We are a toy maker with our own moulding shop, and our shops want a first camera drone for beginners that goes into a school bag.
We need a folding quadcopter with a camera, flown from a handset or a phone. It is a cheap product, and price decides the sale.

1. Volume is 100,000 a year. A mould may have one side pull at most. Assembly is by hand, at benches with screwdrivers.
2. Folded, with its propellers on, it goes into a pouch of 180 x 165 x 70 mm. Over the turning propellers it is no wider or longer than 420 mm.
3. It weighs less than 200 g ready to fly.
4. It hovers for 0.18 hours, just under 11 minutes, on one charge.
5. With the battery nearly empty it still lifts 1.3 times its own weight.
6. A child unfolds it without tools, with no more than 5 N at the end of an arm. Nothing may fold by itself in flight.
7. A 720p camera sends live pictures to a phone at 25 m. A finger sets it anywhere from level to at least 40 degrees down, and it stays there.
8. It holds its place indoors over a lit floor, without satellites.
9. The handset works on 2.4 GHz and must reach 50 m.
10. The user takes the battery out by hand, to charge it or to fit a spare.
11. Beginners crash. The user must be able to change a propeller with one small screwdriver, and our repair desk must be able to change a whole arm without soldering.
12. Lights show at dusk where the craft is and which end is the front.

## Design

Heights are from the floor under the feet. Lengths are in mm.

**1. What a hover costs**

I budget 155 g. The pieces come to an estimated 187 g, so I size the drive for that: 0.187 x 9.81 / 4 = 0.46 N per rotor. The ideal power of a hover falls as the propeller grows, and half the diameter needs twice the power. The 420 limit leaves room for propellers of 142. I estimate that each hovers at 5,100 rpm on 4.9 mN m.

**2. Brushed motors with a 5:1 gear**

- A brushed motor needs one transistor. A brushless one needs a three-phase driver in each of four places, which a cheap product can't carry.
- I take a 10 x 20 coreless motor with 0.72 mN m/A and 0.26 ohm. Driving the propeller directly, it would draw 4.9 / 0.72 + 0.2 = 7.0 A and turn 7.0² x 0.26 = 13 W into heat.
- Through 9 and 45 teeth at 90% it gives 4.9 / 4.5 = 1.09 mN m. That takes 1.71 A and makes about 1.15 W of heat.
- At 3.7 V the rotor reaches 31,500 / 5 = 6,300 rpm, so the lift is (6,300 / 5,100)² = 1.5 times the weight. The motor then gives 1.66 mN m against 1.44 rated and 2.0 peak. Full throttle is therefore for short climbs only.
- The shaft is 1.96 thick and runs in two bronze bushes 22.3 apart, one at each end of a tower. The wheel sits below them and the propeller above.

**3. Arms that fold past each other**

The arms are 63 from pivot to rotor, and the pivots of one side are 110.5 apart along the body. Folded on one line, two arms with their pods would need 2 x (63 + 13) = 152. They have to lie side by side.

- The rear pivots stand at 41 from the middle and the front ones at 57.5. The rear arms fold first, by 121°, and the front arms close outside them, by 109°.
- The folded pods clear each other by less than 1. The user has to keep to this order, first turn the front propellers out of the rear arms' way, and lay the blades along each arm before it folds.
- All four arms are the same piece. Only the motors and propellers come in two hands.

**4. A fold that holds itself against its stop**

A plain friction joint would lose its grip with wear. Here a spring pushes an acetal plunger into a notch at each end of travel.

- The notch lies 0.5 past the stop, so one 32° flank keeps pressing the arm against the stop and takes up the play.
- The spring gives 13 N in the notch. Without friction that holds 13 x tan 32° x 8.1 = 66 mN m, seven times the rotor's peak reaction of 9 mN m.
- With friction I estimate 0.2 N m to let go, or 0.2 / 0.063 = 3.2 N at the rotor.

**5. Wires round the fold**

Four wires of 0.7 serve each arm's motor and lamp. They pass round the outside of the pivot's sleeve. The larger fold winds up 4.95 x 2.11 rad = 10.4 of wire, and a bow of 13 in the body supplies it. A rib in the arm squeezes the two layers from 1.4 to 1.2, so a pull doesn't reach the solder. Each arm ends in one plug, so it changes without soldering.

**6. Body and battery**

- Two shells with walls of 1.0 close on the arms' pivots. Ten screws from below hold them together.
- A battery hatch in the belly would compete with the downward camera and the video board's vents. The battery slides in from the tail instead, on two rails, and a sprung tongue latches it.
- The cell is 68 x 30 x 9 with 1,700 mAh. A hover with cameras takes about 7.5 A, and I keep a sixth of the charge for the landing, which gives 1.7 x 5 / 6 / 7.5 = 0.19 h. A cell 52 long with 1,300 mAh would save 9 g, but with the same reserve it would hover for only 1.3 x 5 / 6 / 7.2 = 0.15 h.
- The battery's case stands 18.5 out of the tail, so the longer cell needs no longer tunnel.
- The controller limits each motor to 3 A. The peak is about 12.5 A, and the battery's blade contacts carry 15 A.

**7. Cameras, radio and lights**

- The front camera turns on two trunnions. O-rings with a 1.0 cord sit in gaps of 0.85, and that squeeze holds the angle from 0 to 45°. Its flat cable stands in a loop, which rolls as the camera tilts.
- A second camera looks down through the belly and measures drift over the floor. A barometer on the flight board helps with height.
- The antenna wire for the handset's signal lies in the nose. The Wi-Fi antenna comes out behind the belly panel.
- A lamp shines through each translucent pod cover. Two more in the nose mark the front.

**8. Materials and moulds**

At 100,000 a year every plastic piece is injection moulded, except the barometer's two foam pieces, which are die-cut.

- ABS: shells, nose, belly panel, arms, their opaque covers, feet, power button, camera and battery cases, and the camera's retainer.
- PC: the pod covers, which must pass light.
- PP: the propellers, which bend in a crash.
- Acetal wheel on PA6 pinion: unlike plastics run better together.
- TPE: the foot pads.
- Side pulls: only the lower shell, nose and propellers need one. All other pieces draw straight, and the mould reaches the hooks' barbs past an edge or through a window.
- The rotor shaft is headed from stainless wire. The detent spring is coiled.

**9. Bought parts**

Motors in two hands, bushes, cell, both cameras, connectors, switch, nose lamps, O-rings, and 48 thread-forming screws in five sizes.

**10. Assembly**

1. Press the pinions on the motors and the wheels on the shafts.
2. Fit bushes, motor and cap to each arm. Add shaft, propeller, lamp board, covers, spring and plunger.
3. Fix the cell and its protection board in the tray, and weld on the lid.
4. Snap the belly panel with the video board into the lower shell. Fit the cameras, plug their flat cables into that board while it is still open above, and fit the nose.
5. Stand the arms on their posts and press the wires into their slots. Screw on the flight board and plug in the arms, the video board and the nose lamps.
6. Add the power button and lay on the upper shell. The pivot screws draw it down against the plungers.
7. Fit feet and pads, slide in the battery, calibrate and hover.

**11. Service**

- Propeller: one cross screw.
- Arm: take out the battery, undo ten screws, lift the upper shell, unplug. A rear arm's wires run under the flight board, so that comes out too, with four more screws.

**12. Check against the brief**

1. Moulds: met, with no more than one side pull in a mould. Hand assembly: met only in part, as the benches also need soldering irons, small presses and an ultrasonic welder for two lids. Question to the buyer: can the benches have this equipment, or should the units that need it be bought in finished, at a price still to be quoted? Volume: not shown. Cost: not costed. Mould cavities, bench hours and prices have to be worked out before release, as price decides the sale.
2. Folded size: met, 163 x 148 x 60 with blades along the arms. Over turning propellers: met, 374 x 307.
3. Mass: 187 g by estimate, 32 g over my own budget and 13 g under the limit of 200. To be weighed.
4. Hover of 0.18 h: not shown yet. 1.7 x 5 / 6 / 7.5 = 0.19 h with a sixth of the charge left for the landing, only 5% over on an estimated current. To be tested; if it falls short, the craft must get lighter or the cell larger.
5. Lift at a low battery: about 1.38 times the weight at 3.5 V by estimate. To be tested.
6. Unfolding: 3.2 N by estimate, to be tested. Holding in flight: met, with seven times the rotor's reaction.
7. Tilt: met, 45°. Picture range and the rings' grip over time: to be tested.
8. Holding place indoors: to be tested.
9. Handset at 50 m: to be tested.
10. Battery out by hand: met. Pressing the latch by 5.5° lowers its barb by 13.8 x tan 5.5° = 1.3, past a catch 1.0 deep. The charging lead with its charger isn't in the model yet and has to be added before release.
11. Propeller and arm changes: met.
12. Lights: fitted; how well they show at dusk is to be tested.

Three weak spots stay open. At full throttle on a full cell the motors give 1.8 x 1.09 = 1.96 mN m against 1.44 rated, so the time they can bear it has to be worked out and set as a limit in the controller. The folding order is fixed, and the buyer has to say whether beginners can be asked to keep to it. The cell reaches 15.7 past the tail, where only the battery case's wall of 1.0 covers it; whether that protects it in a crash is to be tested, and if it doesn't, the end wall has to be thickened.

design.py (build123d, millimetres) builds the pieces and their assembly, and ends with product, the parts list, where each made piece names the folder of its shop programs. Its other words: bodies: what moves as one, the first standing still; joins: how the copies of a body hold; joints: a tree, each at 0 in the pose drawn; stops: copies that meet at the end of a range; couples: gears, screws, belts and cables; followers: pushed along until they touch; springs: their two ends; cables: drawn only; order: each copy with the way it comes from, and how far; show: about six seconds of the product at work; limbs: a latch, tab or flap that bends as part of its piece; yearly: how many are made in a year; spec: the ratings, loads, sizes and flows of such a product; drives: what moves each axis; balances: it walks, flies, swims or balances. Part 1 of 3:

FILE: design.py
"""Folding camera quadcopter. The nose points to -y; the origin lies on the floor, under the middle of the rotors."""

import math
from functools import cache

from build123d import *


FRONT_PIVOT, FRONT_HEADING, FRONT_FOLD = (57.5, -59), -22, 109
REAR_PIVOT, REAR_HEADING, REAR_FOLD = (41, 51.5), 29, -121
ARM_LENGTH = 63
BLADE_HEADINGS = (246, 303, 306, 228)  # front right, front left, rear right, rear left
CAMERA_Y, CAMERA_Z, CAMERA_TILT = -69, 21.5, 45

# Mouldings
WALL, SKIN, COVER_WALL = 1.0, 1.0, 1.1  # shells; arms and small cases; arm and pod covers
DRAFT, PIN_DRAFT = 1, 0.6
PLAY, PRESS, CRUSH = 0.2, 0.04, 0.045  # CRUSH: how far a crush rib stands into what it grips
LEAD_IN = 0.4
DIRECTOR = 0.25  # the ridge that melts in an ultrasonic weld; it is drawn whole, with the seam open by so much

# Body
BELLY_Z, STUB_Z, WAIST_Z, SEAM_Z, STUB_TOP, SHOULDER_Z = 14, 19.5, 25, 30, 34.5, 42
CANOPY_TOP, CANOPY_SLOPE = 48, 8
NOSE_Y, CHIN_Z, CHIN_SLOPE, TAIL_Y, CANOPY_END = -87.3, 28.6, 5.7, 57.5, 50
HULL = [(16.6, NOSE_Y), (30.3, -65), (30.3, -56), (25, -26), (25, 22), (20, CANOPY_END)]
KEEL_FRONT = [(14.5, -71.5), (16.3, -69.5), (16.3, -22), (12, -15)]
KEEL_WAIST, KEEL_LEAN, KEEL_WAIST_LEAN = [(13.4, -30), (13.4, 38)], 4, 24
KEEL_TAIL = [(12.8, 16), (16.3, 44.5), (16.3, 56.4)]
TAIL_RAMP_Y, TAIL_RAMP = 44.5, 14
BROW, BROW_Z, BROW_LEAN = [(14.5, -77.4), (17.1, -72), (17.1, -70.5)], 24.3, 55
GRIP_RIBS, GRIP_RIB_RUN, GRIP_RIB_HEIGHT = (-17, -10, -3), 13, 0.6
STUB_RADIUS, STUB_BEVEL = 11.5, 37
FRONT_STUB_ROOT, REAR_STUB_ROOT = [(10, -61.2), (10, -13)], [(10, 9.6), (10, 55)]
FEET, PLINTH, PLINTH_Z = [(42.4, -60), (30, 35.2)], 11.3, 15
PLINTH_HOLE, PLINTH_HOLE_D = (43.5, 18.2), 1.6  # x and z, in the face of each front plinth
FOOT_TOP_D, FOOT_TIP_D, FOOT_WEB_Z, PAD_D, PAD_HEIGHT, PAD_PLUG_D = 12, 9.6, 7, 8.6, 2.2, 7
SHELL_SCREWS = [(28.8, -30.4), (20.3, 1.7), (22.5, 52.6)]
SHELL_JOINT_Z, BOSS_D, BOSS_SOCKET_TOP = (24, 28, 24), 3.8, 28.8  # the long bosses find their sockets before the upper shell meets the plungers
LOCATING_RIBS, LOCATING_TOP = [(22.65, -20), (22.65, -6)], 32  # they find the upper shell's wall
NOSE_SCREW, NOSE_JOINT_Z, NOSE_TOP, NOSE_END = (15.1, -79.6), 31, 40.8, -66.5
CHIN_HOLE, CHIN_HOLE_D = (10.4, -79), 1.6
EYE, EYE_FLOOR, EYE_LAMP = [(18.2, 32), (25.6, 33.6), (25, 39.7), (18.8, 39.7)], -72.4, (21.7, 38)
TAIL_VENT_Y, TAIL_VENT_PITCH, TAIL_VENTS, TAIL_VENT = 15, 4.6, 5, [(-7, 3.6), (-3.5, 0), (3.5, 0), (7, 3.6)]
FLOW_CAMERA, FLOW_BODY, FLOW_SEAT_Z = (-1.8, 6), 6.6, 17.4
# Slots that hold the arms' wires: the middle of the bundle and its heading
FRONT_CLIP, STUB_CLIP, KEEL_CLIPS = ((28.5, -42, 24), 10), ((19, -27, 23.5), 130), [((11, y, 19), 90) for y in (-9, 14)]
CLIP_GAP, CLIP_DEPTH, CLIP_WIDTH, RAIL_SLOT = 1.3, 2.2, 4, (26, 23)  # RAIL_SLOT: y and z at which the rear wires cross the battery's rail

# Belly panel
PANEL_HALF, PANEL_FRONT, PANEL_REAR = 12.5, -66, -18.5
PANEL_VENT_Y, PANEL_VENT_RINGS, VENT_D = (-53.6, -35), (3.6, 7.1), 1.1
PANEL_NOTCHES = [(-51, 2.2, 3.4), (-44, 1.1, 3), (-27, 2.2, 3.4), (-21, 1.1, 3)]  # y, depth, length
PANEL_HOOK_Y, PANEL_CATCH_Z = (-56.5, -35), 22.6
ANTENNA_X = -9.6
HOOK_WIDTH, BARB, BARB_RAMP, CATCH_GAP = 3, 0.65, 0.2, 0.1

# Camera
CAMERA_WIDTH, CAMERA_HEIGHT, CAMERA_FACE, CAMERA_BACK = 15.4, 11.5, -6, 2.8
BAY_HALF, ARCH_Y, LENS_D, BEZEL_D = 8.55, -77, 6, 8.2
TRUNNION_D, TRUNNION_END, FRICTION_CORD, FLEX_WIDTH = 3, 10.9, 1, 7.4
RETAINER_SCREW, RETAINER_JOINT_Z = (13.6, -68.3), 16.6
RETAINER = [(9.9, -61.4), (9.9, -70.7), (14.3, -70.7), (15.4, -69.3), (15.4, -60.5), (13.5, -58.4)]
RETAINER_Z = CAMERA_Z + TRUNNION_D / 2 + 0.15
FLEX_BEND, FLEX_LOOP, FLEX_DROP = 2.5, (-62.4, 30), (-61.7, 23.6)  # the tail's service loop: its radius, y and z of its centre, and where it drops past the retainer

# Arms: x runs from the pivot to the rotor
ARM_HALF, ARM_BOTTOM, ARM_SEAM, ARM_TOP, ARM_SPLIT = 7.5, 22.3, 27, 32, 31
CHEEK_Z, UPPER_CHEEK_Z = ARM_BOTTOM - 0.05, ARM_TOP + PLAY
POD_RADIUS, POD_NECK, POD_BOTTOM, POD_DISC_D = 13, 49.5, 21.2, 20
FAIRING, FAIRING_TOP, FAIRING_CREST = [(33, 6.3), (51, 7.4), (59.8, 10.3), (63, 5)], 40.3, 53
FAIRING_WINDOWS = [[(53.8, 6.9), (56.2, 7.7), (55.2, 10.7), (52.8, 9.9)], [(60.7, 6), (62.9, 7.3), (61.3, 10), (59.1, 8.7)]]
CAP_CORNER, CAP_TAIL, CAP_TAIL_RADIUS, CAP_TOP, CAP_RIB_Y = (60.5, 8.8), 47.3, 6.3, 50.6, 6.4
CAP_VENTS, CAP_VENT_X, CAP_VENT_PITCH, CAP_VENT = 4, 46.6, 2.8, (1.5, 5.4)
TOWER_D, TOWER_TOP = 8.6, 51.2
POD_HOOK_ANGLE, POD_HOOK_RADIUS, POD_CATCH_Z = 73, 11, 29.9
POD_NIB, POD_NIB_Z, CHEVRON, CHEVRON_WIDTH = (8.6, 10.8), 20.6, [(34.2, 0), (37, 5)], 0.9
COVER_SCREW, COVER_SEAT_Z, LAMP_X = (28.3, 4.6), 25.5, 42.5
CAP_SCREW, WIRE_DROP_X, WIRE_CLAMP_X, WIRE_CLAMP_GAP = (58.2, 5.7), 44.5, 21, 1.2
WIRE_SLOT_Y, WIRE_SLOT_WIDTH, WIRE_JAW_HALF = 2.3, 1.5, 4.2
STOP_X, BULKHEAD, SPINE_END, SPINE_Z = 8.3, 2.4, 34.8, 24.8
POST_D, POST_JOINT_Z, SLEEVE_D, PIVOT_HEAD_Z = 5.5, 28, 8, 20.9

# Detent: a spring lifts an acetal plunger out of the arm's root into a notch of the upper cheek.
# It presses with 13 N in the notch and 20 N on the crest, and lets go at about 0.2 N m, which is 3 N at the pod.
DETENT_X, PLUNGER_WIDTH, PLUNGER_Z, PLUNGER_TOP, POCKET_Z = 8.1, 6, 24.5, ARM_TOP - 0.1, ARM_BOTTOM + SKIN
TOOTH_LENGTH, TOOTH_LAND, TOOTH_FLANK, NOTCH_DEPTH, NOTCH_LEAD = 3, 0.8, 32, 1.25, 0.5  # the lead is twice the play of post, pocket and stop together
TOOTH_DEPTH = NOTCH_DEPTH - NOTCH_LEAD * math.tan(math.radians(TOOTH_FLANK))
SPRING_D, SPRING_WIRE, SPRING_COILS, SPRING_FREE = 3.8, 0.6, 6, 9.8
SPRING_FITTED = PLUNGER_TOP - 0.8 - POCKET_Z

# Rotor drive
MODULE, PINION_TEETH, WHEEL_TEETH, TOOTH_SHIFT, BACKLASH = 0.4, 9, 45, 0.5, 0.04
MOTOR_X = ARM_LENGTH - MODULE * (PINION_TEETH + WHEEL_TEETH) / 2
MOTOR_D, MOTOR_LENGTH, MOTOR_SHAFT_D, MOTOR_Z = 10, 20, 1, 27.5
SOCKET_OPENING = 64  # degrees of the can that lie bare on each side
PINION_Z, PINION_WIDTH, WHEEL_Z, WHEEL_WIDTH = 23.9, 2.5, 24, 2
BUSH_BORE, BUSH_D, BUSH_LENGTH, LOWER_BUSH_Z = 2, 5, 2.5, 26.6
UPPER_BUSH_Z = TOWER_TOP + PLAY - BUSH_LENGTH
SHAFT_D, SHAFT_Z, SHAFT_TOP, SHAFT_HEAD_D, KNURL_D = 1.96, 23.5, 58.9, 3.4, 2.1
SHAFT_FLATS, FLATS_Z = 1.5, 55.6
WHEEL_HUB_TOP = LOWER_BUSH_Z - 0.15

# Propeller. Blade rows: radius, leading edge (across, height), trailing edge (across, height), thickness
HUB_D, HUB_Z, HUB_WAIST_Z, HUB_TOP, SPINNER_D, HEIGHT = 8.8, 51.7, 54.3, 56.3, 7.6, 60
CROSS_SCREW_Z, CROSS_SCREW_SEAT = 57.5, 2.3
BLADE = [(2.6, (2.2, 55.4), (-2.6, 53.2), 2), (8, (3.8, 56.5), (-5.5, 52.9), 1.6), (14, (5.7, 57.3), (-7.6, 52.8), 1.35),
         (22, (7.7, 57.8), (-8.6, 53), 1.2), (36, (7, 57.6), (-7.9, 53.5), 1.05), (52, (6.1, 57.2), (-6.7, 54), 1),
         (68.8, (5.2, 56.8), (-5.3, 54.4), 1), (70.3, (4.5, 56.65), (-4.9, 54.5), 1), (71, (2.6, 56.3), (-4, 54.7), 1)]
CAMBER, EDGE_LAND = 0.04, 0.3
AEROFOIL = [(0, 0), (0.035, 0.52), (0.12, 0.88), (0.3, 1), (0.62, 0.9), (0.88, 0.58), (1, 0)]  # share of the chord, and of the thickness above the edges' land

# Battery
CELL, CELL_Y = (30, 68, 9), 5.2
BATTERY_HALF, BATTERY_FRONT, BATTERY_END, BATTERY_Z, BATTERY_TOP, BATTERY_CHAMFER = 16.5, -9.5, 76, 30.05, 44, 0.6
LID_Z, TUNNEL_TOP = BATTERY_TOP - SKIN, BATTERY_TOP + 0.1
BATTERY_SEAM = LID_Z - DIRECTOR
LATCH_ROOT, LATCH_TIP, LATCH_WIDTH, LATCH_THICKNESS, LATCH_CATCH, LATCH_BARB, LATCH_PAD = 31.5, 51.9, 12, 1.4, 45.3, 1.1, 2
PULL_LIP, PULL_RIBS, PULL_RIB_HEIGHT = (24, 2), (70.5, 73.5), 0.9  # the lip's width and height; y of the ribs on each side
RAIL_X, RUNNER_X, RUNNER_DEPTH, ROOF_RIB_X, BATTERY_STOP, BATTERY_STOP_Z = 15.1, 13.9, 1, 9.8, 7.5, 37
CONTACT_PITCH, CONTACT_Z, CONNECTOR_WIDTH, CONNECTOR_GAP, BATTERY_SOCKET_HEIGHT = 4, 35.7, 13, 0.5, 4.5

# Boards: centre, size and underside
FLIGHT_AT, FLIGHT_SIZE, FLIGHT_Z = (0, -33.5), (42, 45, 1), 30
FLIGHT_HOLES = [(x, y) for x in (-18, 18) for y in (-19, 19)]
ARM_SOCKETS = [(17.3, -8), (-17.3, -8), (17.3, 7), (-17.3, 7)]
VIDEO_SOCKET, NOSE_SOCKET, POWER_PLUG, SWITCH_AT, BAROMETER_AT = (8, -19), (-1.5, -19), (0, 20), (0, -12), (-11.6, 16.9)
FLIGHT_ANTENNA = (-9, -20.5)
FOAM_D, FOAM_WINDOW_D, FOAM_RING, FOAM_PAD = 10, 4, 1.5, 3
VIDEO_AT, VIDEO_SIZE, VIDEO_Z = (0, -39), (21, 36, 0.8), 18.6
VIDEO_HOLES, VIDEO_PADS, VIDEO_MODULE = [(-8, -8), (8, 15.3)], [(2.6, -8), (5.3, -8), (8, -8)], (0, 3)
VIDEO_TOP, BOARD_HOLE_D = VIDEO_Z + VIDEO_SIZE[2], 1.6
FLEX_PITCH, FLEX_END, FLEX_END_Z, FLEX_SOCKET_Y, FLEX_MOUTH = 0.5, 0.3, 0.6, 13.1, 4.4  # Hirose FH12: the tail's thickness and height, the sockets' place and their mouths
CAMERA_WAYS, FLOW_WAYS = 24, 8
LAMP_AT, LAMP_SIZE, LAMP_Z = (40.7, 0), (11, 11, 0.8), 25.8
LAMP_HOLES, LAMP_PADS = [(-3, 3.4), (-3, -3.4)], [(3.8, 2.8), (3.8, -2.8)]
GUARD_AT, GUARD_SIZE, GUARD_Z = (0, -2), (29.6, 12.4, 0.8), 32.8
GUARD_PEGS, GUARD_PADS = [(-12.6, -4), (12.6, -4)], [(-12.4, 2.4), (12.4, 2.4)]
FLIGHT_TOP = FLIGHT_Z + FLIGHT_SIZE[2]
PH_PITCH, EH_PITCH, SOCKET_HEIGHT, PLUG_HEIGHT = 2, 2.5, 6, 8
JST_PH, JST_EH = (PH_PITCH, 3.9, 4.5, 0.55), (EH_PITCH, 5, 3.8, 0.3)  # pitch, length beyond the pins, width, offset of the body from the pins
SWITCH_BODY, SWITCH_HEIGHT, BUTTON_D, BUTTON_TRAVEL = 3.5, 15, 8, 0.3
BUTTON_FLANGE_Z, BUTTON_FREE = CANOPY_TOP - 3.5, 0.6
WIRE_D = 0.7  # 26 AWG in thin FEP


def tan(angle):
    return math.tan(math.radians(angle))


def polar(radius, angle, about=(0, 0)):
    return about[0] + radius * math.cos(math.radians(angle)), about[1] + radius * math.sin(math.radians(angle))


def shifted(points, by):
    return [(x + by[0], y + by[1]) for x, y in points]


def left_right(points):
    """The points of the right side, followed by those of the left."""
    return [*points, *((-x, y) for x, y in reversed(points))]


def across_arm(points):
    """The points on one side of an arm's axis, followed by those on the other."""
    return [*((x, -y) for x, y in points), *reversed(points)]


def box_points(x0, x1, y0, y1):
    return [(x0, y0), (x1, y0), (x1, y1), (x0, y1)]


def plan(points, inset=0.0, radius=0.0):
    """A polygon, moved in by inset, with rounded corners."""
    area = sum(x0 * y1 - x1 * y0 for (x0, y0), (x1, y1) in zip(points, [*points[1:], points[0]]))
    with BuildSketch() as outline:
        Polygon(*(points if area > 0 else points[::-1]), align=None)
        if inset:
            offset(amount=-inset, kind=Kind.INTERSECTION)
        if radius:
            fillet(outline.vertices(), radius)
    return outline.sketch


def teardrop(centre, radius, corners, inset=0.0):
    """A circle with tangents to two corners, which lie on its -x side, the lower one first."""
    touch = []
    for (x, y), way in zip(corners, (1, -1)):
        heading = math.degrees(math.atan2(y - centre[1], x - centre[0]))
        touch.append(polar(radius, heading + way * math.degrees(math.acos(radius / math.dist((x, y), centre))), centre))
    with BuildSketch() as outline:
        with BuildLine():
            Polyline(touch[1], corners[1], corners[0], touch[0])
            ThreePointArc(touch[0], polar(radius, 0, centre), touch[1])
        make_face()
        if inset:
            offset(amount=-inset, kind=Kind.INTERSECTION)
    return outline.sketch


def drafted(outline, z, *steps):
    """The outline at height z, extruded up or down through steps of (height, taper); it narrows on its way."""
    way, reached = math.copysign(1, steps[0][0] - z), 0
    with BuildPart() as solid:
        face = outline.face()
        for height, taper in steps:
            extrude(face, abs(height - z) - reached, taper=taper)
            face, reached = solid.faces().filter_by(Plane.XY).sort_by(Axis.Z)[-1], abs(height - z)
        if way < 0:
            mirror(about=Plane.XY, mode=Mode.REPLACE)
    return Pos(Z=z) * solid.part


def standing(points, z, top, taper=PIN_DRAFT):
    """A rib or block that has the outline of points at its free end, top, and thickens toward its root, z."""
    return drafted(plan(points, -abs(top - z) * tan(taper)), z, (top, taper))


def posts(places, diameter, z, top, taper=PIN_DRAFT, lead=0.0):
    """Round bosses, or the pins that form holes: diameter at the free end, top, which lead chamfers, and thicker toward the root, z."""
    tip = [(diameter / 2, top - math.copysign(lead, top - z)), (diameter / 2 - lead, top)] if lead else [(diameter / 2, top)]
    with BuildPart() as pins:
        with BuildSketch(Plane.XZ):
            Polygon((0, z), (diameter / 2 + abs(top - z) * tan(taper), z), *tip, (0, top), align=None)
        pin = revolve(axis=Axis.Z, mode=Mode.PRIVATE)
        with Locations(*places):
            add(pin)
    return pins.part


def turned(profile):
    """A profile of (radius, z), revolved about z."""
    with BuildPart() as solid:
        with BuildSketch(Plane.XZ):
            Polygon(*profile, align=None)
        revolve(axis=Axis.Z)
    return solid.part


def screw_seats(places, size, z, seat, joint):
    """Counterbores from z up to the seat of a screw's head, and its clearance hole on to the joint."""
    return posts(places, 1.9 * size + 0.3, z, seat) + posts(places, size + PLAY, seat, joint, 0)


def pilots(places, size, mouth, floor):
    """Pilot holes for thread-forming screws, 0.8 d, with a lead-in."""
    way = math.copysign(1, floor - mouth)
    with BuildPart() as holes:
        with Locations(*places):
            add(turned([(0, mouth), (0.55 * size, mouth), (0.41 * size, mouth + way * 0.3), (0.41 * size - abs(floor - mouth) * tan(PIN_DRAFT), floor), (0, floor)]))
    return holes.part


def crush_ribs(centre, diameter, z, top):
    """Four straight ribs in a seat, which grip a part of this diameter."""
    with BuildPart() as ribs:
        with BuildSketch(Plane.XY.offset(z)):
            with Locations(centre), PolarLocations(diameter / 2 - CRUSH, 4, 45):
                Rectangle(0.4, 0.8, align=(Align.MIN, Align.CENTER))
        extrude(amount=top - z)
    return ribs.part


def energy_director(outline, z):
    """A ridge of 90 degrees that hangs from z along the middle of a wall; outline gives the wall's sketch at an inset."""
    with BuildPart() as ridge:
        add(drafted(outline(SKIN / 2 - DIRECTOR - 0.05), z, (z - DIRECTOR, 45)))
        add(drafted(outline(SKIN / 2 + 0.05), z - DIRECTOR, (z, 45)), mode=Mode.SUBTRACT)
    return ridge.part


def detent_tooth(tip, root, length):
    """The plunger's tooth, or its notch, about the fold's axis. Its flanks run along radii, so that they lie flat on each other all the way."""
    half = TOOTH_LAND / 2 + (tip - root) / tan(TOOTH_FLANK)
    with BuildPart() as tooth:
        for x in (DETENT_X - length / 2, DETENT_X + length / 2):
            with BuildSketch(Plane.YZ.offset(x)):
                Polygon(*left_right([(half * x / DETENT_X, root), (TOOTH_LAND / 2 * x / DETENT_X, tip)]), align=None)
        loft(ruled=True)
    return tooth.part


def wire_slot(z, top):
    """A slot along x that pinches a bundle of four wires at height z, and flares at top."""
    half = CLIP_GAP / 2
    with BuildPart() as slot:
        with BuildSketch(Plane.YZ):
            Polygon(*left_right([(half, z - 0.8), (half + (top - z) * tan(PIN_DRAFT), top - LEAD_IN), (half + 2 * LEAD_IN, top + LEAD_IN)]), align=None)
        extrude(amount=1.2, both=True)
    return slot.part


def snap_hook(face, z, catch):
    """A finger that rises from z with its outer side at x = face, and a barb toward +x above catch. The barb's underside slopes a little: it locks, and still finds a catch that stands high."""
    lean = (catch - z) * tan(PIN_DRAFT)
    with BuildPart() as hook:
        with BuildSketch(Plane.XZ):
            Polygon((face - SKIN - 2 * lean, z), (face - lean, z), (face, catch), (face + BARB, catch + BARB_RAMP), (face + BARB, catch + 0.6),
                    (face - 0.15, catch + 2), (face - SKIN, catch + 2), align=None)
        extrude(amount=HOOK_WIDTH, both=True)
        add(standing(box_points(face - 3, face + 3, -HOOK_WIDTH / 2, HOOK_WIDTH / 2), z, catch + 2.2), mode=Mode.INTERSECT)
    return hook.part


def hook_window(face, z, catch):
    """The opening under a hook's barb, through which the mould reaches it."""
    return standing(box_points(face + BARB_RAMP * tan(PIN_DRAFT), face + 4, -HOOK_WIDTH / 2 - 0.3, HOOK_WIDTH / 2 + 0.3), z, catch + BARB_RAMP)


# ---------------------------------------------------------------- body

STUBS = [(FRONT_PIVOT, FRONT_STUB_ROOT, FRONT_HEADING, FRONT_FOLD), (REAR_PIVOT, REAR_STUB_ROOT, REAR_HEADING, REAR_FOLD)]
PIVOTS = left_right([FRONT_PIVOT, REAR_PIVOT])
SHELL_JOINTS = [(left_right([screw]), z) for screw, z in zip(SHELL_SCREWS, SHELL_JOINT_Z)]


def both_sides(solid):
    with BuildPart() as pair:
        add(solid)
        mirror(about=Plane.YZ)
    return pair.part


def keel_block(points, lean, inset):
    """A part of the keel, which widens upward from its outline on the belly."""
    spread = (SEAM_Z - BELLY_Z) * tan(lean) - inset / math.cos(math.radians(lean))
    return drafted(plan(left_right(points), -spread), SEAM_Z, (BELLY_Z + inset, lean))


def slope(y, z, angle, inset=0.0):
    """A plane across the body through (y, z), rising toward the tail by angle, moved up by inset."""
    return Plane((0, y, z), x_dir=(1, 0, 0), z_dir=(0, -tan(angle), 1)).offset(inset)


@cache
def lower_skin(inset=0.0):
    """The outside of the lower shell as a solid, or the room within a wall of inset."""
    with BuildPart() as skin:
        add(drafted(plan(left_right(HULL), inset), SEAM_Z, (WAIST_Z + 2 + inset * tan(22.5), DRAFT), (WAIST_Z + inset, 45)))
        split(bisect_by=slope(NOSE_Y, CHIN_Z, -CHIN_SLOPE, inset))
        add(keel_block(KEEL_FRONT, KEEL_LEAN, inset))
        add(keel_block(KEEL_WAIST, KEEL_WAIST_LEAN, inset))
        add(keel_block(KEEL_TAIL, KEEL_LEAN, inset))
        split(bisect_by=slope(TAIL_RAMP_Y, BELLY_Z, TAIL_RAMP, inset))
        for (pivot, root, *_), foot in zip(STUBS, FEET):
            knee = STUB_Z + 2 + inset * tan(STUB_BEVEL / 2)
            add(both_sides(drafted(teardrop(pivot, STUB_RADIUS, root, inset), SEAM_Z, (knee, DRAFT), (STUB_Z + inset, STUB_BEVEL))))
            with BuildSketch(mode=Mode.PRIVATE) as plinth:
                with Locations(foot):
                    Rectangle(PLINTH - 2 * inset, PLINTH - 2 * inset)
                add(teardrop(pivot, STUB_RADIUS, root, 1.8 + inset), mode=Mode.INTERSECT)
            add(both_sides(drafted(plinth.sketch, STUB_Z + inset + 0.2, (PLINTH_Z + inset, DRAFT))))
    return skin.part


@cache
def lower_outside():
    """The lower skin with its brow, grip ribs and the spigots of the feet."""
    with BuildPart() as brow:
        add(drafted(plan(left_right(BROW)), CHIN_Z, (BROW_Z - 1.5, DRAFT)))
        split(bisect_by=slope(KEEL_FRONT[0][1] - 0.7, BROW_Z, BROW_LEAN - 90))
    with BuildPart() as ribs:
        x = KEEL_WAIST[0][0] + 0.9
        for y in GRIP_RIBS:
            add(standing([(x, y + 2), (x + 4, y + GRIP_RIB_RUN), (x + 4, y + GRIP_RIB_RUN + 3), (x, y + 5)], WAIST_Z + 0.5, BELLY_Z, DRAFT))
        add(keel_block(KEEL_WAIST, KEEL_WAIST_LEAN, -GRIP_RIB_HEIGHT), mode=Mode.INTERSECT)
    with BuildPart() as outside:
        add(lower_skin())
        add(brow.part)
        add(both_sides(ribs.part))
        add(posts(left_right(FEET), 4.2, PLINTH_Z + 0.5, FOOT_WEB_Z + WALL))
        add(posts(left_right(FEET), 7, PLINTH_Z + 0.5, PLINTH_Z - 1, 10))
    return outside.part


def mouths(height):
    """The room that the arms sweep, from the seam to height. Its ends are their stops."""
    with BuildPart() as swept:
        for pivot, _, heading, fold in STUBS:
            way = math.copysign(90, fold)
            open_side, folded_side = polar(ARM_HALF + 0.08, heading - way, pivot), polar(ARM_HALF + 0.08, heading + fold + way, pivot)
            corners = [open_side, polar(30, heading, open_side), polar(40, heading + fold / 2, pivot), polar(30, heading + fold, folded_side), folded_side]
            add(both_sides(drafted(plan(corners), SEAM_Z, (height, DRAFT))))
    return swept.part


def stop_blocks(root):
    """The solid corners behind the stops of the open arms, from the cheek at root to the seam"""
    with BuildPart() as blocks:
        for pivot, _, heading, fold in STUBS:
            side = -math.copysign(1, fold)
            block = standing(box_points(STOP_X / 2, STUB_RADIUS, side * (ARM_HALF - 0.2), side * STUB_RADIUS), root, SEAM_Z)
            add(both_sides(Pos(*pivot) * Rot(Z=heading) * block))
    return blocks.part


def cheek_pads(root, face):
    """The faces between which the arms turn, from the wall at root to face"""
    with BuildSketch() as outline:
        Circle(STUB_RADIUS - 0.7)
        split(bisect_by=Plane.YZ.offset(-SLEEVE_D / 2))
    with BuildPart() as pads:
        for pivot, _, heading, fold in STUBS:
            add(both_sides(Pos(*pivot) * Rot(Z=heading + fold / 2) * drafted(outline.sketch, root, (face, 0))))
    return pads.part


def boss_ends(screws, diameter, joint, lead=0.0):
    """The ends of the upper shell's bosses, or their sockets: diameter at the seam, and down from there to joint"""
    return posts(screws, diameter - 2 * (SEAM_Z - joint) * tan(PIN_DRAFT), SEAM_Z, joint, lead=lead)


def plinth_pins(length):
    """The two pins of a slide, which form the holes in the front plinths."""
    with BuildPart() as pins:
        with BuildSketch(Plane.XZ.offset(PLINTH / 2 - FEET[0][1] - 2 * WALL)):
            with Locations(*left_right([PLINTH_HOLE])):
                Circle(PLINTH_HOLE_D / 2)
        extrude(amount=length, taper=-PIN_DRAFT)
    return pins.part


def camera_bay():
    """The slot between the camera's cheeks, and the arch that it makes in the chin."""
    half = BAY_HALF + (SEAM_Z + 1 - CAMERA_Z) * tan(PIN_DRAFT)
    with BuildSketch() as outline:
        with Locations((0, ARCH_Y)):
            Circle(half)
        Polygon(*box_points(-half, half, ARCH_Y, PANEL_FRONT + 4), align=None)
    return drafted(outline.sketch, SEAM_Z + 1, (BELLY_Z - 1, PIN_DRAFT))


@cache
def lower_recesses():
    """What is sunk into the lower shell from below: the panel's opening, screw seats and the feet's pilot holes."""
    with BuildPart() as recesses:
        with BuildSketch(Plane.XY.offset(BELLY_Z - 1)):
            Polygon(*box_points(-PANEL_HALF, PANEL_HALF, PANEL_FRONT, PANEL_REAR), align=None)
            for y, depth, length in PANEL_NOTCHES:
                with Locations((0, y)):
                    Rectangle(2 * (PANEL_HALF + depth), length)
        extrude(amount=1 + WALL)
        for screws, joint in SHELL_JOINTS:
            add(screw_seats(screws, 1.7, STUB_Z - 1, joint - WALL, joint))
        add(screw_seats(left_right([NOSE_SCREW]), 1.7, WAIST_Z, NOSE_JOINT_Z - WALL, NOSE_JOINT_Z))
        add(screw_seats(left_right([RETAINER_SCREW]), 1.4, BELLY_Z - 1, RETAINER_JOINT_Z - WALL, RETAINER_JOINT_Z))
        add(posts(PIVOTS, 4.6, STUB_Z - 1, PIVOT_HEAD_Z))
        add(posts(PIVOTS, 2 + PLAY, PIVOT_HEAD_Z, POST_JOINT_Z))
        add(pilots(left_right(FEET), 1.7, FOOT_WEB_Z + WALL, PLINTH_Z))
    return recesses.part


@cache
def make_lower_shell():
    """The keel, the chin and the lower cheeks; everything inside is screwed to it."""
    board_holes = shifted(FLIGHT_HOLES, FLIGHT_AT)
    with BuildPart() as fittings:
        add(cheek_pads(STUB_Z, CHEEK_Z))
        add(posts(left_right(SHELL_SCREWS), BOSS_D + PLAY + 2 * WALL, STUB_Z, BOSS_SOCKET_TOP))
        add(posts(left_right([RETAINER_SCREW]), 5, BELLY_Z, RETAINER_JOINT_Z))
        add(posts(board_holes, 3.6, BELLY_Z, FLIGHT_Z))
        add(both_sides(standing(box_points(BAY_HALF - 1, BAY_HALF + WALL, -73, PANEL_FRONT + 2), BELLY_Z, CAMERA_Z + 4)))
        for y in PANEL_HOOK_Y:
            add(both_sides(standing(box_points(PANEL_HALF + 0.1, PANEL_HALF + 4.5, y - 0.8, y + 0.8), BELLY_Z, PANEL_CATCH_Z - CATCH_GAP)))
        # The battery's rails run the whole length of its tunnel, and fence the slack of the rear wires out of it
        add(both_sides(standing(box_points(RAIL_X - 0.48, RAIL_X + 0.48, BATTERY_FRONT, TAIL_Y), BELLY_Z, SEAM_Z)))
        for (x, y, z), heading in (FRONT_CLIP, STUB_CLIP, *KEEL_CLIPS):
            clip = standing(box_points(-0.5, 0.5, -CLIP_WIDTH / 2, CLIP_WIDTH / 2), BELLY_Z, z + CLIP_DEPTH) - wire_slot(z, z + CLIP_DEPTH)
            add(both_sides(Pos(x, y) * Rot(Z=heading) * clip))
        for x, y in LOCATING_RIBS:
            add(both_sides(standing(box_points(x - 1.05, x + 3, y - 0.52, y + 0.52), WAIST_Z, SEAM_Z)))
        with Locations((0, PANEL_REAR, BELLY_Z + WALL)):
            Box(12, 2.6, 2 * SKIN)
        with Locations((*FLOW_CAMERA, BELLY_Z)):
            Box(FLOW_BODY + 2.6, FLOW_BODY + 2.6, FLOW_SEAT_Z - BELLY_Z, align=(Align.CENTER, Align.CENTER, Align.MIN))
        add(lower_skin(WALL / 2), mode=Mode.INTERSECT)
    with BuildPart() as shell:
        add(lower_outside())
        add(lower_skin(WALL), mode=Mode.SUBTRACT)
        add(stop_blocks(STUB_Z) & lower_skin(WALL / 2))
        add(mouths(CHEEK_Z), mode=Mode.SUBTRACT)
        add(fittings.part)
        add(posts(left_right([NOSE_SCREW]), 5.6, CHIN_Z, NOSE_JOINT_Z))
        add(posts(PIVOTS, POST_D - 0.04, CHEEK_Z - 1, POST_JOINT_Z, lead=LEAD_IN))
        with Locations(*left_right(LOCATING_RIBS)):
            add(standing(box_points(-1, 1, -0.48, 0.48), SEAM_Z, LOCATING_TOP))
        add(camera_bay(), mode=Mode.SUBTRACT)
        add(lower_recesses(), mode=Mode.SUBTRACT)
        for screws, joint in SHELL_JOINTS:
            add(boss_ends(screws, BOSS_D + PLAY, joint), mode=Mode.SUBTRACT)
        add(pilots(board_holes, 1.4, FLIGHT_Z, FLIGHT_Z - 3.6), mode=Mode.SUBTRACT)
        # Slots for the camera's trunnions
        with BuildSketch(Plane.YZ):
            with Locations((CAMERA_Y, CAMERA_Z)):
                Circle((TRUNNION_D + PLAY) / 2)
                Trapezoid(TRUNNION_D + PLAY + 0.4, 5, 87.7, rotation=180, align=(Align.CENTER, Align.MAX))
        extrude(amount=BAY_HALF + 1.5, both=True, mode=Mode.SUBTRACT)
        add(both_sides(Pos(RAIL_X, RAIL_SLOT[0]) * wire_slot(RAIL_SLOT[1], SEAM_Z)), mode=Mode.SUBTRACT)
        # Notches in the tail for the battery's runners
        add(both_sides(standing(box_points(RUNNER_X - 1.2, RAIL_X - 0.55, TAIL_Y - 3, TAIL_Y + 1), SEAM_Z, BATTERY_Z - RUNNER_DEPTH - 0.3)), mode=Mode.SUBTRACT)
        add(plinth_pins(3 * WALL), mode=Mode.SUBTRACT)
        add(posts(left_right([CHIN_HOLE]), CHIN_HOLE_D, SEAM_Z, WAIST_Z, 0), mode=Mode.SUBTRACT)
        add(standing(shifted(box_points(*[side * (FLOW_BODY / 2 + 0.15) for side in (-1, 1, -1, 1)]), FLOW_CAMERA), FLOW_SEAT_Z, BELLY_Z), mode=Mode.SUBTRACT)
        with BuildSketch(Plane.XY.offset(BELLY_Z)):
            for row in range(TAIL_VENTS):
                line = shifted(TAIL_VENT, (0, TAIL_VENT_Y + row * TAIL_VENT_PITCH))
                Polygon(*shifted(line, (0, -0.8)), *shifted(line[::-1], (0, 0.8)), align=None)
        extrude(amount=WALL, mode=Mode.SUBTRACT)
    return shell.part


@cache
def upper_skin(inset=0.0):
    """The outside of the upper shell as a solid, or the room within a wall of inset."""
    with BuildPart() as skin:
        add(drafted(plan(left_right(HULL), inset), SEAM_Z, (SHOULDER_Z - inset * tan(20), DRAFT), (CANOPY_TOP - inset, 40)))
        split(bisect_by=slope(NOSE_Y, SHOULDER_Z - 0.2, CANOPY_SLOPE, -inset), keep=Keep.BOTTOM)
        for pivot, root, *_ in STUBS:
            knee = STUB_TOP - 0.8 - inset * tan(22.5)
            add(both_sides(drafted(teardrop(pivot, STUB_RADIUS, root, inset), SEAM_Z, (knee, DRAFT), (STUB_TOP - inset, 45))))
    return skin.part


def nose_gap(play=0.0):
    """The front of the canopy that the nose takes."""
    return drafted(plan(box_points(-32, 32, NOSE_Y - 5, NOSE_END + play)), SEAM_Z, (NOSE_TOP + play, DRAFT))


@cache
def make_upper_shell():
    """The canopy with the battery's tunnel, and the upper cheeks with the detents' notches."""
    button = shifted([SWITCH_AT], FLIGHT_AT)
    guide = BATTERY_HALF + PLAY
    with BuildPart() as fittings:
        add(posts(left_right(SHELL_SCREWS), BOSS_D, CANOPY_TOP, SEAM_Z))
        for start, end in ((-7.5, -2.2), (CANOPY_END - 6, TAIL_Y)):
            add(both_sides(standing(box_points(guide, guide + 1.3, start, end), CANOPY_TOP, SEAM_Z)))
        # The tunnel's roof ribs drop in front of the battery and stop it short of the plug's body
        rib = (ROOF_RIB_X - 0.5, ROOF_RIB_X + 0.5)
        add(both_sides(standing(box_points(*rib, BATTERY_FRONT - 1, CANOPY_END), CANOPY_TOP, TUNNEL_TOP)))
        add(both_sides(standing(box_points(*rib, BATTERY_FRONT - BATTERY_STOP, BATTERY_FRONT - 0.08), CANOPY_TOP, BATTERY_STOP_Z)))
        add(standing(box_points(-LATCH_WIDTH / 2, LATCH_WIDTH / 2, LATCH_CATCH + 0.3, CANOPY_END), CANOPY_TOP, TUNNEL_TOP))
        add(cheek_pads(STUB_TOP, UPPER_CHEEK_Z))
        add(posts(button, BUTTON_D + 3, CANOPY_TOP, BUTTON_FLANGE_Z + BUTTON_FREE))
        add(upper_skin(WALL / 2), mode=Mode.INTERSECT)
    with BuildPart() as shell:
        add(upper_skin())
        add(upper_skin(WALL), mode=Mode.SUBTRACT)
        add(stop_blocks(STUB_TOP) & upper_skin(WALL / 2))
        add(mouths(UPPER_CHEEK_Z), mode=Mode.SUBTRACT)
        add(nose_gap(0.15), mode=Mode.SUBTRACT)
        add(fittings.part)
        add(standing(box_points(-guide, guide, -8, TAIL_Y + 2), SEAM_Z, TUNNEL_TOP), mode=Mode.SUBTRACT)
        for screws, joint in SHELL_JOINTS:
            add(boss_ends(screws, BOSS_D, joint, LEAD_IN))
            add(pilots(screws, 1.7, joint, joint + 5.5), mode=Mode.SUBTRACT)
        add(posts(PIVOTS, POST_D - 0.04, STUB_TOP - WALL, POST_JOINT_Z, lead=LEAD_IN))
        # Each notch lies a little past its stop, so that the plunger bears on one flank and holds the arm against the stop
        notch = detent_tooth(UPPER_CHEEK_Z + NOTCH_DEPTH, UPPER_CHEEK_Z - 0.1, TOOTH_LENGTH + 1)
        for pivot, _, heading, fold in STUBS:
            lead = math.copysign(math.degrees(NOTCH_LEAD / DETENT_X), fold)
            for angle in (heading - lead, heading + fold + lead):
                add(both_sides(Pos(*pivot) * Rot(Z=angle) * notch), mode=Mode.SUBTRACT)
        add(pilots(PIVOTS, 2, POST_JOINT_Z, STUB_TOP - WALL), mode=Mode.SUBTRACT)
        add(posts(button, BUTTON_D + 4 * PLAY, CANOPY_TOP - 4, CANOPY_TOP), mode=Mode.SUBTRACT)
    return shell.part


def eye_pockets():
    """The two lamp pockets with their holes, which a slide forms from the front."""
    with BuildPart() as pockets:
        face = Plane.XZ.offset(-EYE_FLOOR)
        with BuildSketch(face):
            Polygon(*EYE, align=None)
        with BuildSketch(face.offset(16)):
            add(plan(EYE, -16 * tan(PIN_DRAFT)))
        loft(ruled=True)
        with BuildSketch(face):
            with Locations(EYE_LAMP):
                Circle(1.55)
        extrude(amount=-WALL - 0.2)
        mirror(about=Plane.YZ)
    return pockets.part


@cache
def nose_skin():
    with BuildPart() as skin:
        add(drafted(plan(left_right(HULL)), SEAM_Z, (NOSE_TOP, DRAFT)))
        add(nose_gap(), mode=Mode.INTERSECT)
    return skin.part


@cache
def nose_room():
    """The inside of the nose, between the blocks that hold its eyes. It widens downward."""
    inner, floor = EYE[0][0] - WALL, EYE_FLOOR + WALL
    corners = left_right([(HULL[0][0] - 0.7, NOSE_Y + WALL), (inner - 0.1, NOSE_Y + 3), (inner - 0.1, floor), (25.2, floor), (30.3, NOSE_END + 3.5)])
    return drafted(plan(corners), SEAM_Z, (NOSE_TOP, PIN_DRAFT))


@cache
def make_nose():
    screws = left_right([NOSE_SCREW])
    with BuildPart() as nose:
        add(nose_skin())
        add(nose_room(), mode=Mode.SUBTRACT)
        add(posts(screws, 6.2, SEAM_Z, NOSE_JOINT_Z), mode=Mode.SUBTRACT)
        add(posts(screws, 4.2, NOSE_TOP, NOSE_JOINT_Z))
        add(pilots(screws, 1.7, NOSE_JOINT_Z, NOSE_TOP - WALL), mode=Mode.SUBTRACT)
        add(eye_pockets(), mode=Mode.SUBTRACT)
    return nose.part


def on_video_board(points):
    """Where points of the video board lie: it is turned over, with its module toward the vents and its flex sockets up."""
    return shifted([(-x, y) for x, y in points], VIDEO_AT)


PANEL_HOOK_X = PANEL_HALF - 0.1 + (PANEL_CATCH_Z - BELLY_Z - WALL) * tan(PIN_DRAFT)
PANEL_HOOKS = [Pos(0, y) * Rot(Z=turn) for y in PANEL_HOOK_Y for turn in (0, 180)]


@cache
def make_belly_panel():
    bosses = on_video_board(VIDEO_HOLES)
    with BuildPart() as panel:
        with BuildSketch(Plane.XY.offset(BELLY_Z)):
            add(plan(box_points(-PANEL_HALF, PANEL_HALF, PANEL_FRONT, PANEL_REAR), 0.1, 0.4))
            with Locations(*[(0, y) for y in PANEL_VENT_Y]):
                Circle(VENT_D / 2, mode=Mode.SUBTRACT)
                for ring in PANEL_VENT_RINGS:
                    with PolarLocations(ring, 8):
                        Circle(VENT_D / 2, mode=Mode.SUBTRACT)
            with Locations((ANTENNA_X, PANEL_REAR)):
                SlotOverall(6, 1.6, rotation=90, mode=Mode.SUBTRACT)
        extrude(amount=WALL)
        # Hooks, and the posts of the video board
        with Locations(*PANEL_HOOKS):
            add(snap_hook(PANEL_HOOK_X, BELLY_Z + WALL, PANEL_CATCH_Z))
        add(posts(bosses, 3.2, BELLY_Z + WALL, VIDEO_Z))
        add(pilots(bosses, 1.4, VIDEO_Z, BELLY_Z + WALL), mode=Mode.SUBTRACT)
    return panel.part


@cache
def make_foot():
    """Hollow; a collar on its web centres it on the shell's spigot"""
    top, tip, web, collar = FOOT_TOP_D / 2, FOOT_TIP_D / 2, FOOT_WEB_Z, FOOT_WEB_Z + 2.5
    with BuildPart() as foot:
        with BuildSketch(Plane.XZ):
            Polygon((top + 0.2, PLINTH_Z), (top + 0.1, PLINTH_Z - 1.8), (top - 0.2, PLINTH_Z - 2.1), (tip + 0.2, PAD_HEIGHT + 0.8), (tip - 0.2, PAD_HEIGHT),
                    (PAD_PLUG_D / 2 + 0.15, PAD_HEIGHT), (PAD_PLUG_D / 2, PAD_HEIGHT + 0.3), (PAD_PLUG_D / 2, PAD_HEIGHT + 2.7), (PAD_PLUG_D / 2 - 0.1, web),
                    (0.95, web), (0.95, web + WALL), (2.15, web + WALL), (2.25, collar), (3.2, collar), (3.3, web + WALL), (tip - 0.5, web + WALL), (top - 1.2, PLINTH_Z), align=None)
        revolve(axis=Axis.Z)
    return foot.part


@cache
def make_foot_pad():
    plug = (PAD_PLUG_D + 0.3) / 2
    with BuildPart() as pad:
        with BuildSketch(Plane.XZ) as section:
            Polygon((0, 0), (PAD_D / 2 - 0.2, 0), (PAD_D / 2, PAD_HEIGHT), (plug, PAD_HEIGHT), (plug, PAD_HEIGHT + 2.1), (plug - 0.3, PAD_HEIGHT + 2.6),
                    (2, PAD_HEIGHT + 2.6), (1.9, PAD_HEIGHT), (0, PAD_HEIGHT), align=None)
            fillet(section.vertices().group_by(Axis.Y)[0].sort_by(Axis.X)[-1], 0.7)
        revolve(axis=Axis.Z)
    return pad.part


@cache
def make_power_button():
    """A cap that is pushed on the switch's plunger, and whose flange keeps it captive, clear under the canopy's collar"""
    edge, flange, seat = BUTTON_D / 2, BUTTON_FLANGE_Z, FLIGHT_TOP + SWITCH_HEIGHT
    with BuildPart() as button:
        with BuildSketch(Plane.XZ):
            Polygon((0, CANOPY_TOP + 0.6), (edge - 0.5, CANOPY_TOP + 0.5), (edge - 0.05, CANOPY_TOP + 0.1), (edge, flange), (edge + 1.1, flange), (edge + 1.1, flange - SKIN),
                    (2, flange - SKIN), (1.72, flange - 0.6), (1.72, seat), (1.2, seat), (1.2, CANOPY_TOP - 0.6), (0, CANOPY_TOP - 0.6), align=None)
        revolve(axis=Axis.Z)
    return button.part


# ---------------------------------------------------------------- camera, about its tilt axis

CAMERA_FLOOR = -CAMERA_HEIGHT / 2
CAMERA_SEAT, CAMERA_SEAM, CAMERA_LID = CAMERA_FACE + 1.2, CAMERA_BACK - DIRECTOR, CAMERA_BACK + SKIN


def camera_outline(inset=0.0):
    return plan(box_points(-CAMERA_WIDTH / 2, CAMERA_WIDTH / 2, CAMERA_FLOOR, -CAMERA_FLOOR), inset, 1.4 - inset * 0.8)


def camera_skin():
    with BuildPart() as skin:
        add(Plane.XZ * drafted(camera_outline(), 0, (-CAMERA_FACE, DRAFT)))
        add(Plane.XZ * drafted(camera_outline(), 0, (-CAMERA_SEAM, 0)))
    return skin.part


@cache
def make_camera_front():
    with BuildPart() as housing:
        add(camera_skin())
        add(Plane.XZ * drafted(camera_outline(SKIN), -CAMERA_BACK, (-CAMERA_SEAT, DRAFT)), mode=Mode.SUBTRACT)
        with BuildSketch(Plane.XZ.offset(-CAMERA_FACE)):
            Circle(BEZEL_D / 2)
            with GridLocations(12.4, 1, 2, 1):
                Rectangle(1, 8)
        extrude(amount=0.5)
        add(Plane.XZ * posts([(0, 0)], LENS_D + PLAY, 0, -CAMERA_FACE + 1, 0), mode=Mode.SUBTRACT)
        add(both_sides(Plane.YZ * turned([(0, CAMERA_WIDTH / 2 - 0.5), (TRUNNION_D / 2, CAMERA_WIDTH / 2 - 0.5), (TRUNNION_D / 2, TRUNNION_END - 0.3), (TRUNNION_D / 2 - 0.3, TRUNNION_END), (0, TRUNNION_END)])))
        # The flex cable leaves through the floor
        add(Plane.XZ * standing(box_points(-FLEX_WIDTH / 2 - 0.3, FLEX_WIDTH / 2 + 0.3, CAMERA_FLOOR - 1, CAMERA_FLOOR + 2), -CAMERA_BACK, -CAMERA_SEAT), mode=Mode.SUBTRACT)
    return housing.part


@cache
def make_camera_back():
    """The housing's lid. Its two heels rest on the belly panel when level, and meet the retainer at full tilt"""
    heel_end = 7
    heel_top = (RETAINER_Z - CAMERA_Z) * math.sqrt(2) - heel_end
    heel_bottom = BELLY_Z + WALL - CAMERA_Z
    with BuildPart() as lid:
        with BuildSketch(Plane.XZ.offset(-CAMERA_BACK)):
            add(camera_outline())
        extrude(amount=-SKIN)
        add(Plane.ZX * Rot(Z=90) * energy_director(camera_outline, CAMERA_BACK))
        # The flex tail's neck is laid into this notch from below; its wide end stays outside
        with BuildSketch(Plane.XZ):
            with Locations((0, CAMERA_FLOOR)):
                Rectangle(FLEX_WIDTH + 0.6, 2.4)
        extrude(amount=-CAMERA_LID, mode=Mode.SUBTRACT)
        with BuildSketch(Plane.XZ.offset(-CAMERA_BACK)):
            with GridLocations(CAMERA_WIDTH - 3 * SKIN - 0.2, 1, 2, 1):
                RectangleRounded(SKIN, CAMERA_HEIGHT - 2 * SKIN - 0.2, 0.45)
        extrude(amount=1.5)
        with BuildSketch(Plane.XZ.offset(-CAMERA_BACK)):
            with Locations(*left_right([(5.4, (heel_top + heel_bottom) / 2)])):
                Rectangle(2.6, heel_top - heel_bottom)
        extrude(amount=CAMERA_BACK - heel_end)
    return lid.part


@cache
def make_camera_retainer():
    """Holds the trunnions down in their slots"""
    screws = left_right([RETAINER_SCREW])
    with BuildPart() as retainer:
        with BuildSketch(Plane.XY.offset(RETAINER_Z)):
            add(plan(left_right(RETAINER)))
        extrude(amount=WALL)
        add(posts(screws, 3.1, RETAINER_Z, RETAINER_JOINT_Z))
        add(pilots(screws, 1.4, RETAINER_JOINT_Z, RETAINER_Z), mode=Mode.SUBTRACT)
    return retainer.part


# ---------------------------------------------------------------- arm, about its pivot

ROTOR, MOTOR, DETENT = (ARM_LENGTH, 0), (MOTOR_X, 0), (DETENT_X, 0)
POD_HOOKS = [Pos(ARM_LENGTH, 0) * Rot(Z=side * POD_HOOK_ANGLE) for side in (1, -1)]


@cache
def arm_outline(inset=0.0):
    with BuildSketch() as outline:
        with Locations((ARM_LENGTH / 2, 0)):
            SlotCenterToCenter(ARM_LENGTH, 2 * ARM_HALF)
        add(teardrop(ROTOR, POD_RADIUS, across_arm([(POD_NECK, ARM_HALF)])))
        fillet(outline.vertices().filter_by_position(Axis.X, POD_NECK - 0.1, POD_NECK + 0.1), 6)
        if inset:
            offset(amount=-inset)
    return outline.sketch


def under_crest(top, crest, tail, inset=0.0):
    """All that lies under a line that is level at top from crest outward, and curves down to the point tail."""
    radius = ((crest - tail[0]) ** 2 + (top - tail[1]) ** 2) / (2 * (top - tail[1]))
    with BuildPart() as below:
        with BuildSketch(Plane.XZ):
            with Locations((crest, top - radius)):
                Circle(radius - inset)
                Rectangle(40, 2 * (radius - inset), align=(Align.MIN, Align.CENTER))
                Rectangle(2 * (radius - inset), 30, align=(Align.CENTER, Align.MAX))
                Rectangle(40, 30, align=(Align.MIN, Align.MAX))
        extrude(amount=30, both=True)
    return below.part


def under_fairing(inset=0.0):
    return under_crest(FAIRING_TOP, FAIRING_CREST, (FAIRING[0][0], ARM_TOP), inset)


@cache
def arm_skin(inset=0.0):
    """The beam, pod and fairing of an arm as a solid, or the room within a wall of inset."""
    with BuildPart() as fairing:
        add(drafted(plan(across_arm(FAIRING), inset), ARM_TOP - 1.5, (FAIRING_TOP + 1, DRAFT)))
        add(under_fairing(inset), mode=Mode.INTERSECT)
    with BuildPart() as skin:
        add(drafted(arm_outline(inset), ARM_SEAM, (ARM_TOP - 0.7 - inset * tan(22.5), DRAFT), (ARM_TOP - inset, 45)))
        add(fairing.part)
    return skin.part


@cache
def arm_outside():
    with BuildPart() as outside:
        add(arm_skin())
        add(posts([ROTOR], TOWER_D - 0.2, ARM_TOP, TOWER_TOP))
    return outside.part


def sleeve_bore(mouth):
    """The half of the fold's bore that runs from mouth, with its lead-in, to where the two posts meet."""
    waist, way = (POST_D + PLAY - 0.05) / 2, math.copysign(1, POST_JOINT_Z - mouth)
    wide = waist + abs(mouth - POST_JOINT_Z) * tan(PIN_DRAFT)
    return turned([(0, mouth), (wide + 0.3, mouth), (wide, mouth + way * 0.3), (waist, POST_JOINT_Z), (0, POST_JOINT_Z)])


def plunger_outline(inset=0.0):
    with BuildSketch() as outline:
        RectangleRounded(PLUNGER_WIDTH - 2 * inset, PLUNGER_WIDTH - 2 * inset, 1 - inset)
    return outline.sketch


def round_plunger(gap, bottom, taper):
    """The plunger's outline, wider by gap at the arm's top, from there down to bottom."""
    with BuildPart() as block:
        for z, inset in ((ARM_TOP, -gap), (bottom, (ARM_TOP - bottom) * tan(taper) - gap)):
            with BuildSketch(Plane.XY.offset(z)):
                add(plunger_outline(inset))
        loft(ruled=True)
    return Pos(*DETENT) * block.part

def socket_jaws():
    """The motor's socket: a floor and two jaws, between which the can lies bare toward the fairing's windows"""
    with BuildPart() as socket:
        add(posts([(0, 0)], MOTOR_D + 2.1, FAIRING_TOP, MOTOR_Z - 0.9))
        with PolarLocations(0, 2, 90):
            add(standing([(0, 0), polar(MOTOR_D, -SOCKET_OPENING / 2), polar(MOTOR_D, SOCKET_OPENING / 2)], MOTOR_Z - 1, FAIRING_TOP), mode=Mode.SUBTRACT)
        add(posts([(0, 0)], MOTOR_D - 0.6, MOTOR_Z, MOTOR_Z - 0.9, 0))
    return Pos(*MOTOR) * socket.part


@cache
def arm_recesses():
    """What is sunk into an arm from above: the fairing's windows, the motor's socket with its air ways, the upper bush's seat, the top of the sleeve's bore, the plunger's pocket and the slots of the pod cover's hooks."""
    grip, seat = MOTOR_D / 2, BUSH_D / 2
    with BuildPart() as recesses:
        for window in FAIRING_WINDOWS:
            add(standing(window, FAIRING_TOP + 0.5, ARM_TOP + 0.4))
        mirror(about=Plane.XZ)
        add(standing(box_points(MOTOR_X - 2.3, MOTOR_X + 0.8, -grip - 1, grip + 1), FAIRING_TOP + 0.5, FAIRING_TOP - 2))
        with Locations(MOTOR):
            add(turned([(0, MOTOR_Z), (grip, MOTOR_Z), (grip + (FAIRING_TOP - MOTOR_Z) * tan(PIN_DRAFT), FAIRING_TOP - 0.4), (grip + 0.4, FAIRING_TOP), (0, FAIRING_TOP)]))
        with Locations(ROTOR):
            add(turned([(0, UPPER_BUSH_Z), (seat, UPPER_BUSH_Z), (seat, TOWER_TOP - 0.3), (seat + 0.2, TOWER_TOP), (0, TOWER_TOP)]))
        add(sleeve_bore(ARM_TOP))
        add(round_plunger(0.09, POCKET_Z, PIN_DRAFT))
        add(round_plunger(0.29, ARM_TOP - 0.3, 45))
        with Locations(*POD_HOOKS):
            add(standing(box_points(POD_HOOK_RADIUS - 1.7, POD_HOOK_RADIUS + BARB + PLAY, -1.8, 1.8), ARM_TOP + 0.5, POD_CATCH_Z - CATCH_GAP))
    return recesses.part


def wire_jaw():
    """A cross rib that comes down on the cover's ribs. A slot on each side of the spine keeps the wires two abreast, in two layers"""
    tip = ARM_SEAM - WIRE_CLAMP_GAP
    slot, shoulder = (WIRE_SLOT_Y - WIRE_SLOT_WIDTH / 2, WIRE_SLOT_Y + WIRE_SLOT_WIDTH / 2), (WIRE_JAW_HALF, 20)
    with BuildPart() as jaw:
        add(standing(box_points(WIRE_CLAMP_X - 0.48, WIRE_CLAMP_X + 0.48, -ARM_HALF, ARM_HALF), ARM_TOP, tip))
        for side in (1, -1):
            for near, far in (slot, shoulder):
                add(standing(box_points(WIRE_CLAMP_X - 1, WIRE_CLAMP_X + 1, side * near, side * far), tip, ARM_SEAM), mode=Mode.SUBTRACT)
    return jaw.part


@cache
def make_arm():
    """A channel that is open below, from the sleeve at its root to the motor's socket and the shaft's tower."""
    cover_screws, (lamp_screw, lamp_peg) = across_arm([COVER_SCREW]), shifted(LAMP_HOLES, LAMP_AT)
    lamp_top, seat, tower_foot = LAMP_Z + LAMP_SIZE[2], BUSH_D / 2, LOWER_BUSH_Z + PLAY
    with BuildPart() as fittings:
        add(posts([(0, 0)], SLEEVE_D - 0.2, ARM_TOP, ARM_BOTTOM))
        add(round_plunger(SKIN + 0.05, ARM_BOTTOM, PIN_DRAFT))
        add(standing(box_points(0, DETENT_X, -2.4, 2.4), ARM_TOP, ARM_BOTTOM))
        add(posts(cover_screws, 3.9, ARM_TOP, ARM_SEAM))
        add(posts([lamp_screw, lamp_peg], 3.1, FAIRING_TOP, lamp_top))
        add(socket_jaws())
        add(posts([ROTOR], BUSH_D + 2.2, FAIRING_TOP, tower_foot))
        add(standing(box_points(MOTOR_X, ARM_LENGTH, -0.8, 0.8), FAIRING_TOP, ARM_SEAM))
        # A spine against bending, a bulkhead behind the stop, the upper jaw of the wires' clamp, and a cross between them against twisting
        add(standing(box_points(DETENT_X, SPINE_END, -0.52, 0.52), FAIRING_TOP, SPINE_Z))
        add(standing(box_points(STOP_X - BULKHEAD / 2, STOP_X + BULKHEAD / 2, -ARM_HALF, ARM_HALF), ARM_TOP, ARM_SEAM))
        add(wire_jaw())
        with Locations(*[Pos((STOP_X + WIRE_CLAMP_X) / 2 + 0.5, 0) * Rot(Z=turn) for turn in (45, -45)]):
            add(standing(box_points(-10, 10, -0.48, 0.48), ARM_TOP, ARM_SEAM))
        with Locations(*POD_HOOKS):
            add(standing(box_points(POD_HOOK_RADIUS + 0.1, POD_RADIUS, -1.7, 1.7), ARM_TOP, ARM_SEAM))
    with BuildPart() as arm:
        add(arm_outside())
        add(arm_skin(SKIN), mode=Mode.SUBTRACT)
        add(fittings.part & (arm_skin(SKIN / 2) + drafted(arm_outline(SKIN / 2), ARM_SEAM, (ARM_BOTTOM, 0))))
        add(posts([lamp_peg], 1.4, lamp_top, LAMP_Z - 0.4, 0))
        add(arm_recesses(), mode=Mode.SUBTRACT)
        add(sleeve_bore(ARM_BOTTOM), mode=Mode.SUBTRACT)
        add(posts([MOTOR], 5, ARM_BOTTOM, MOTOR_Z, 0), mode=Mode.SUBTRACT)
        with Locations(ROTOR):
            shoulder = LOWER_BUSH_Z + BUSH_LENGTH
            add(turned([(0, tower_foot), (seat + 0.2, tower_foot), (seat, tower_foot + 0.3), (seat, shoulder), (2.1, shoulder), (1.9, UPPER_BUSH_Z), (0, UPPER_BUSH_Z)]), mode=Mode.SUBTRACT)
        add(crush_ribs(MOTOR, MOTOR_D, MOTOR_Z, FAIRING_TOP - 1))
        add(crush_ribs(ROTOR, BUSH_D, tower_foot + 0.4, shoulder))
        add(crush_ribs(ROTOR, BUSH_D, UPPER_BUSH_Z, TOWER_TOP - 0.4))
        add(pilots(cover_screws, 1.4, ARM_SEAM, ARM_TOP - 0.9), mode=Mode.SUBTRACT)
        add(pilots([lamp_screw], 1.4, lamp_top, lamp_top + 6), mode=Mode.SUBTRACT)
        add(posts(across_arm([CAP_SCREW]), 1.4 + PLAY, FAIRING_TOP - 2, FAIRING_TOP, 0), mode=Mode.SUBTRACT)
        add(posts([(WIRE_DROP_X, 0)], 2.6, ARM_TOP + 3, FAIRING_TOP), mode=Mode.SUBTRACT)
    return arm.part


@cache
def trough(inset=0.0):
    """The underside of an arm as a solid, or the room within a wall of inset."""
    return drafted(arm_outline(inset), ARM_SEAM, (ARM_BOTTOM + 1.6 + inset * tan(21), DRAFT), (ARM_BOTTOM + inset, 42))


def trough_between(start, end):
    with BuildPart() as length:
        add(trough())
        add(drafted(plan(box_points(start, end, -20, 20)), ARM_SEAM, (ARM_BOTTOM, DRAFT)), mode=Mode.INTERSECT)
    return length.part


def arm_cover_skin():
    return trough_between(-20, ARM_SPLIT - PLAY / 2)


def arm_cover_recesses():
    return screw_seats(across_arm([COVER_SCREW]), 1.4, ARM_BOTTOM, COVER_SEAT_Z, ARM_SEAM)


@cache
def make_arm_cover():
    with BuildPart() as cover:
        add(arm_cover_skin())
        add(trough(COVER_WALL), mode=Mode.SUBTRACT)
        add(posts(across_arm([COVER_SCREW]), 4.9, ARM_BOTTOM, ARM_SEAM) & trough(COVER_WALL / 2))
        add(arm_cover_recesses(), mode=Mode.SUBTRACT)
        # A rib on each side of the spine clamps the two layers of wires against the arm
        for side in (1, -1):
            add(standing(box_points(WIRE_CLAMP_X - 0.5, WIRE_CLAMP_X + 0.5, side * 0.9, side * 4.6), ARM_BOTTOM + COVER_WALL, ARM_SEAM - WIRE_CLAMP_GAP))
        # The root is open at the back for the wires, and goes round the sleeve and the detent
        add(standing(box_points(-20, 1, -20, 20), ARM_SEAM, ARM_BOTTOM + COVER_WALL), mode=Mode.SUBTRACT)
        with BuildSketch(Plane.XY.offset(ARM_BOTTOM)):
            Circle(SLEEVE_D / 2 + 0.05)
            Rectangle(DETENT_X, SLEEVE_D + 0.1, align=(Align.MIN, Align.CENTER))
            with Locations(DETENT):
                add(plunger_outline(-SKIN - 0.1))
        extrude(amount=COVER_WALL, mode=Mode.SUBTRACT)
    return cover.part
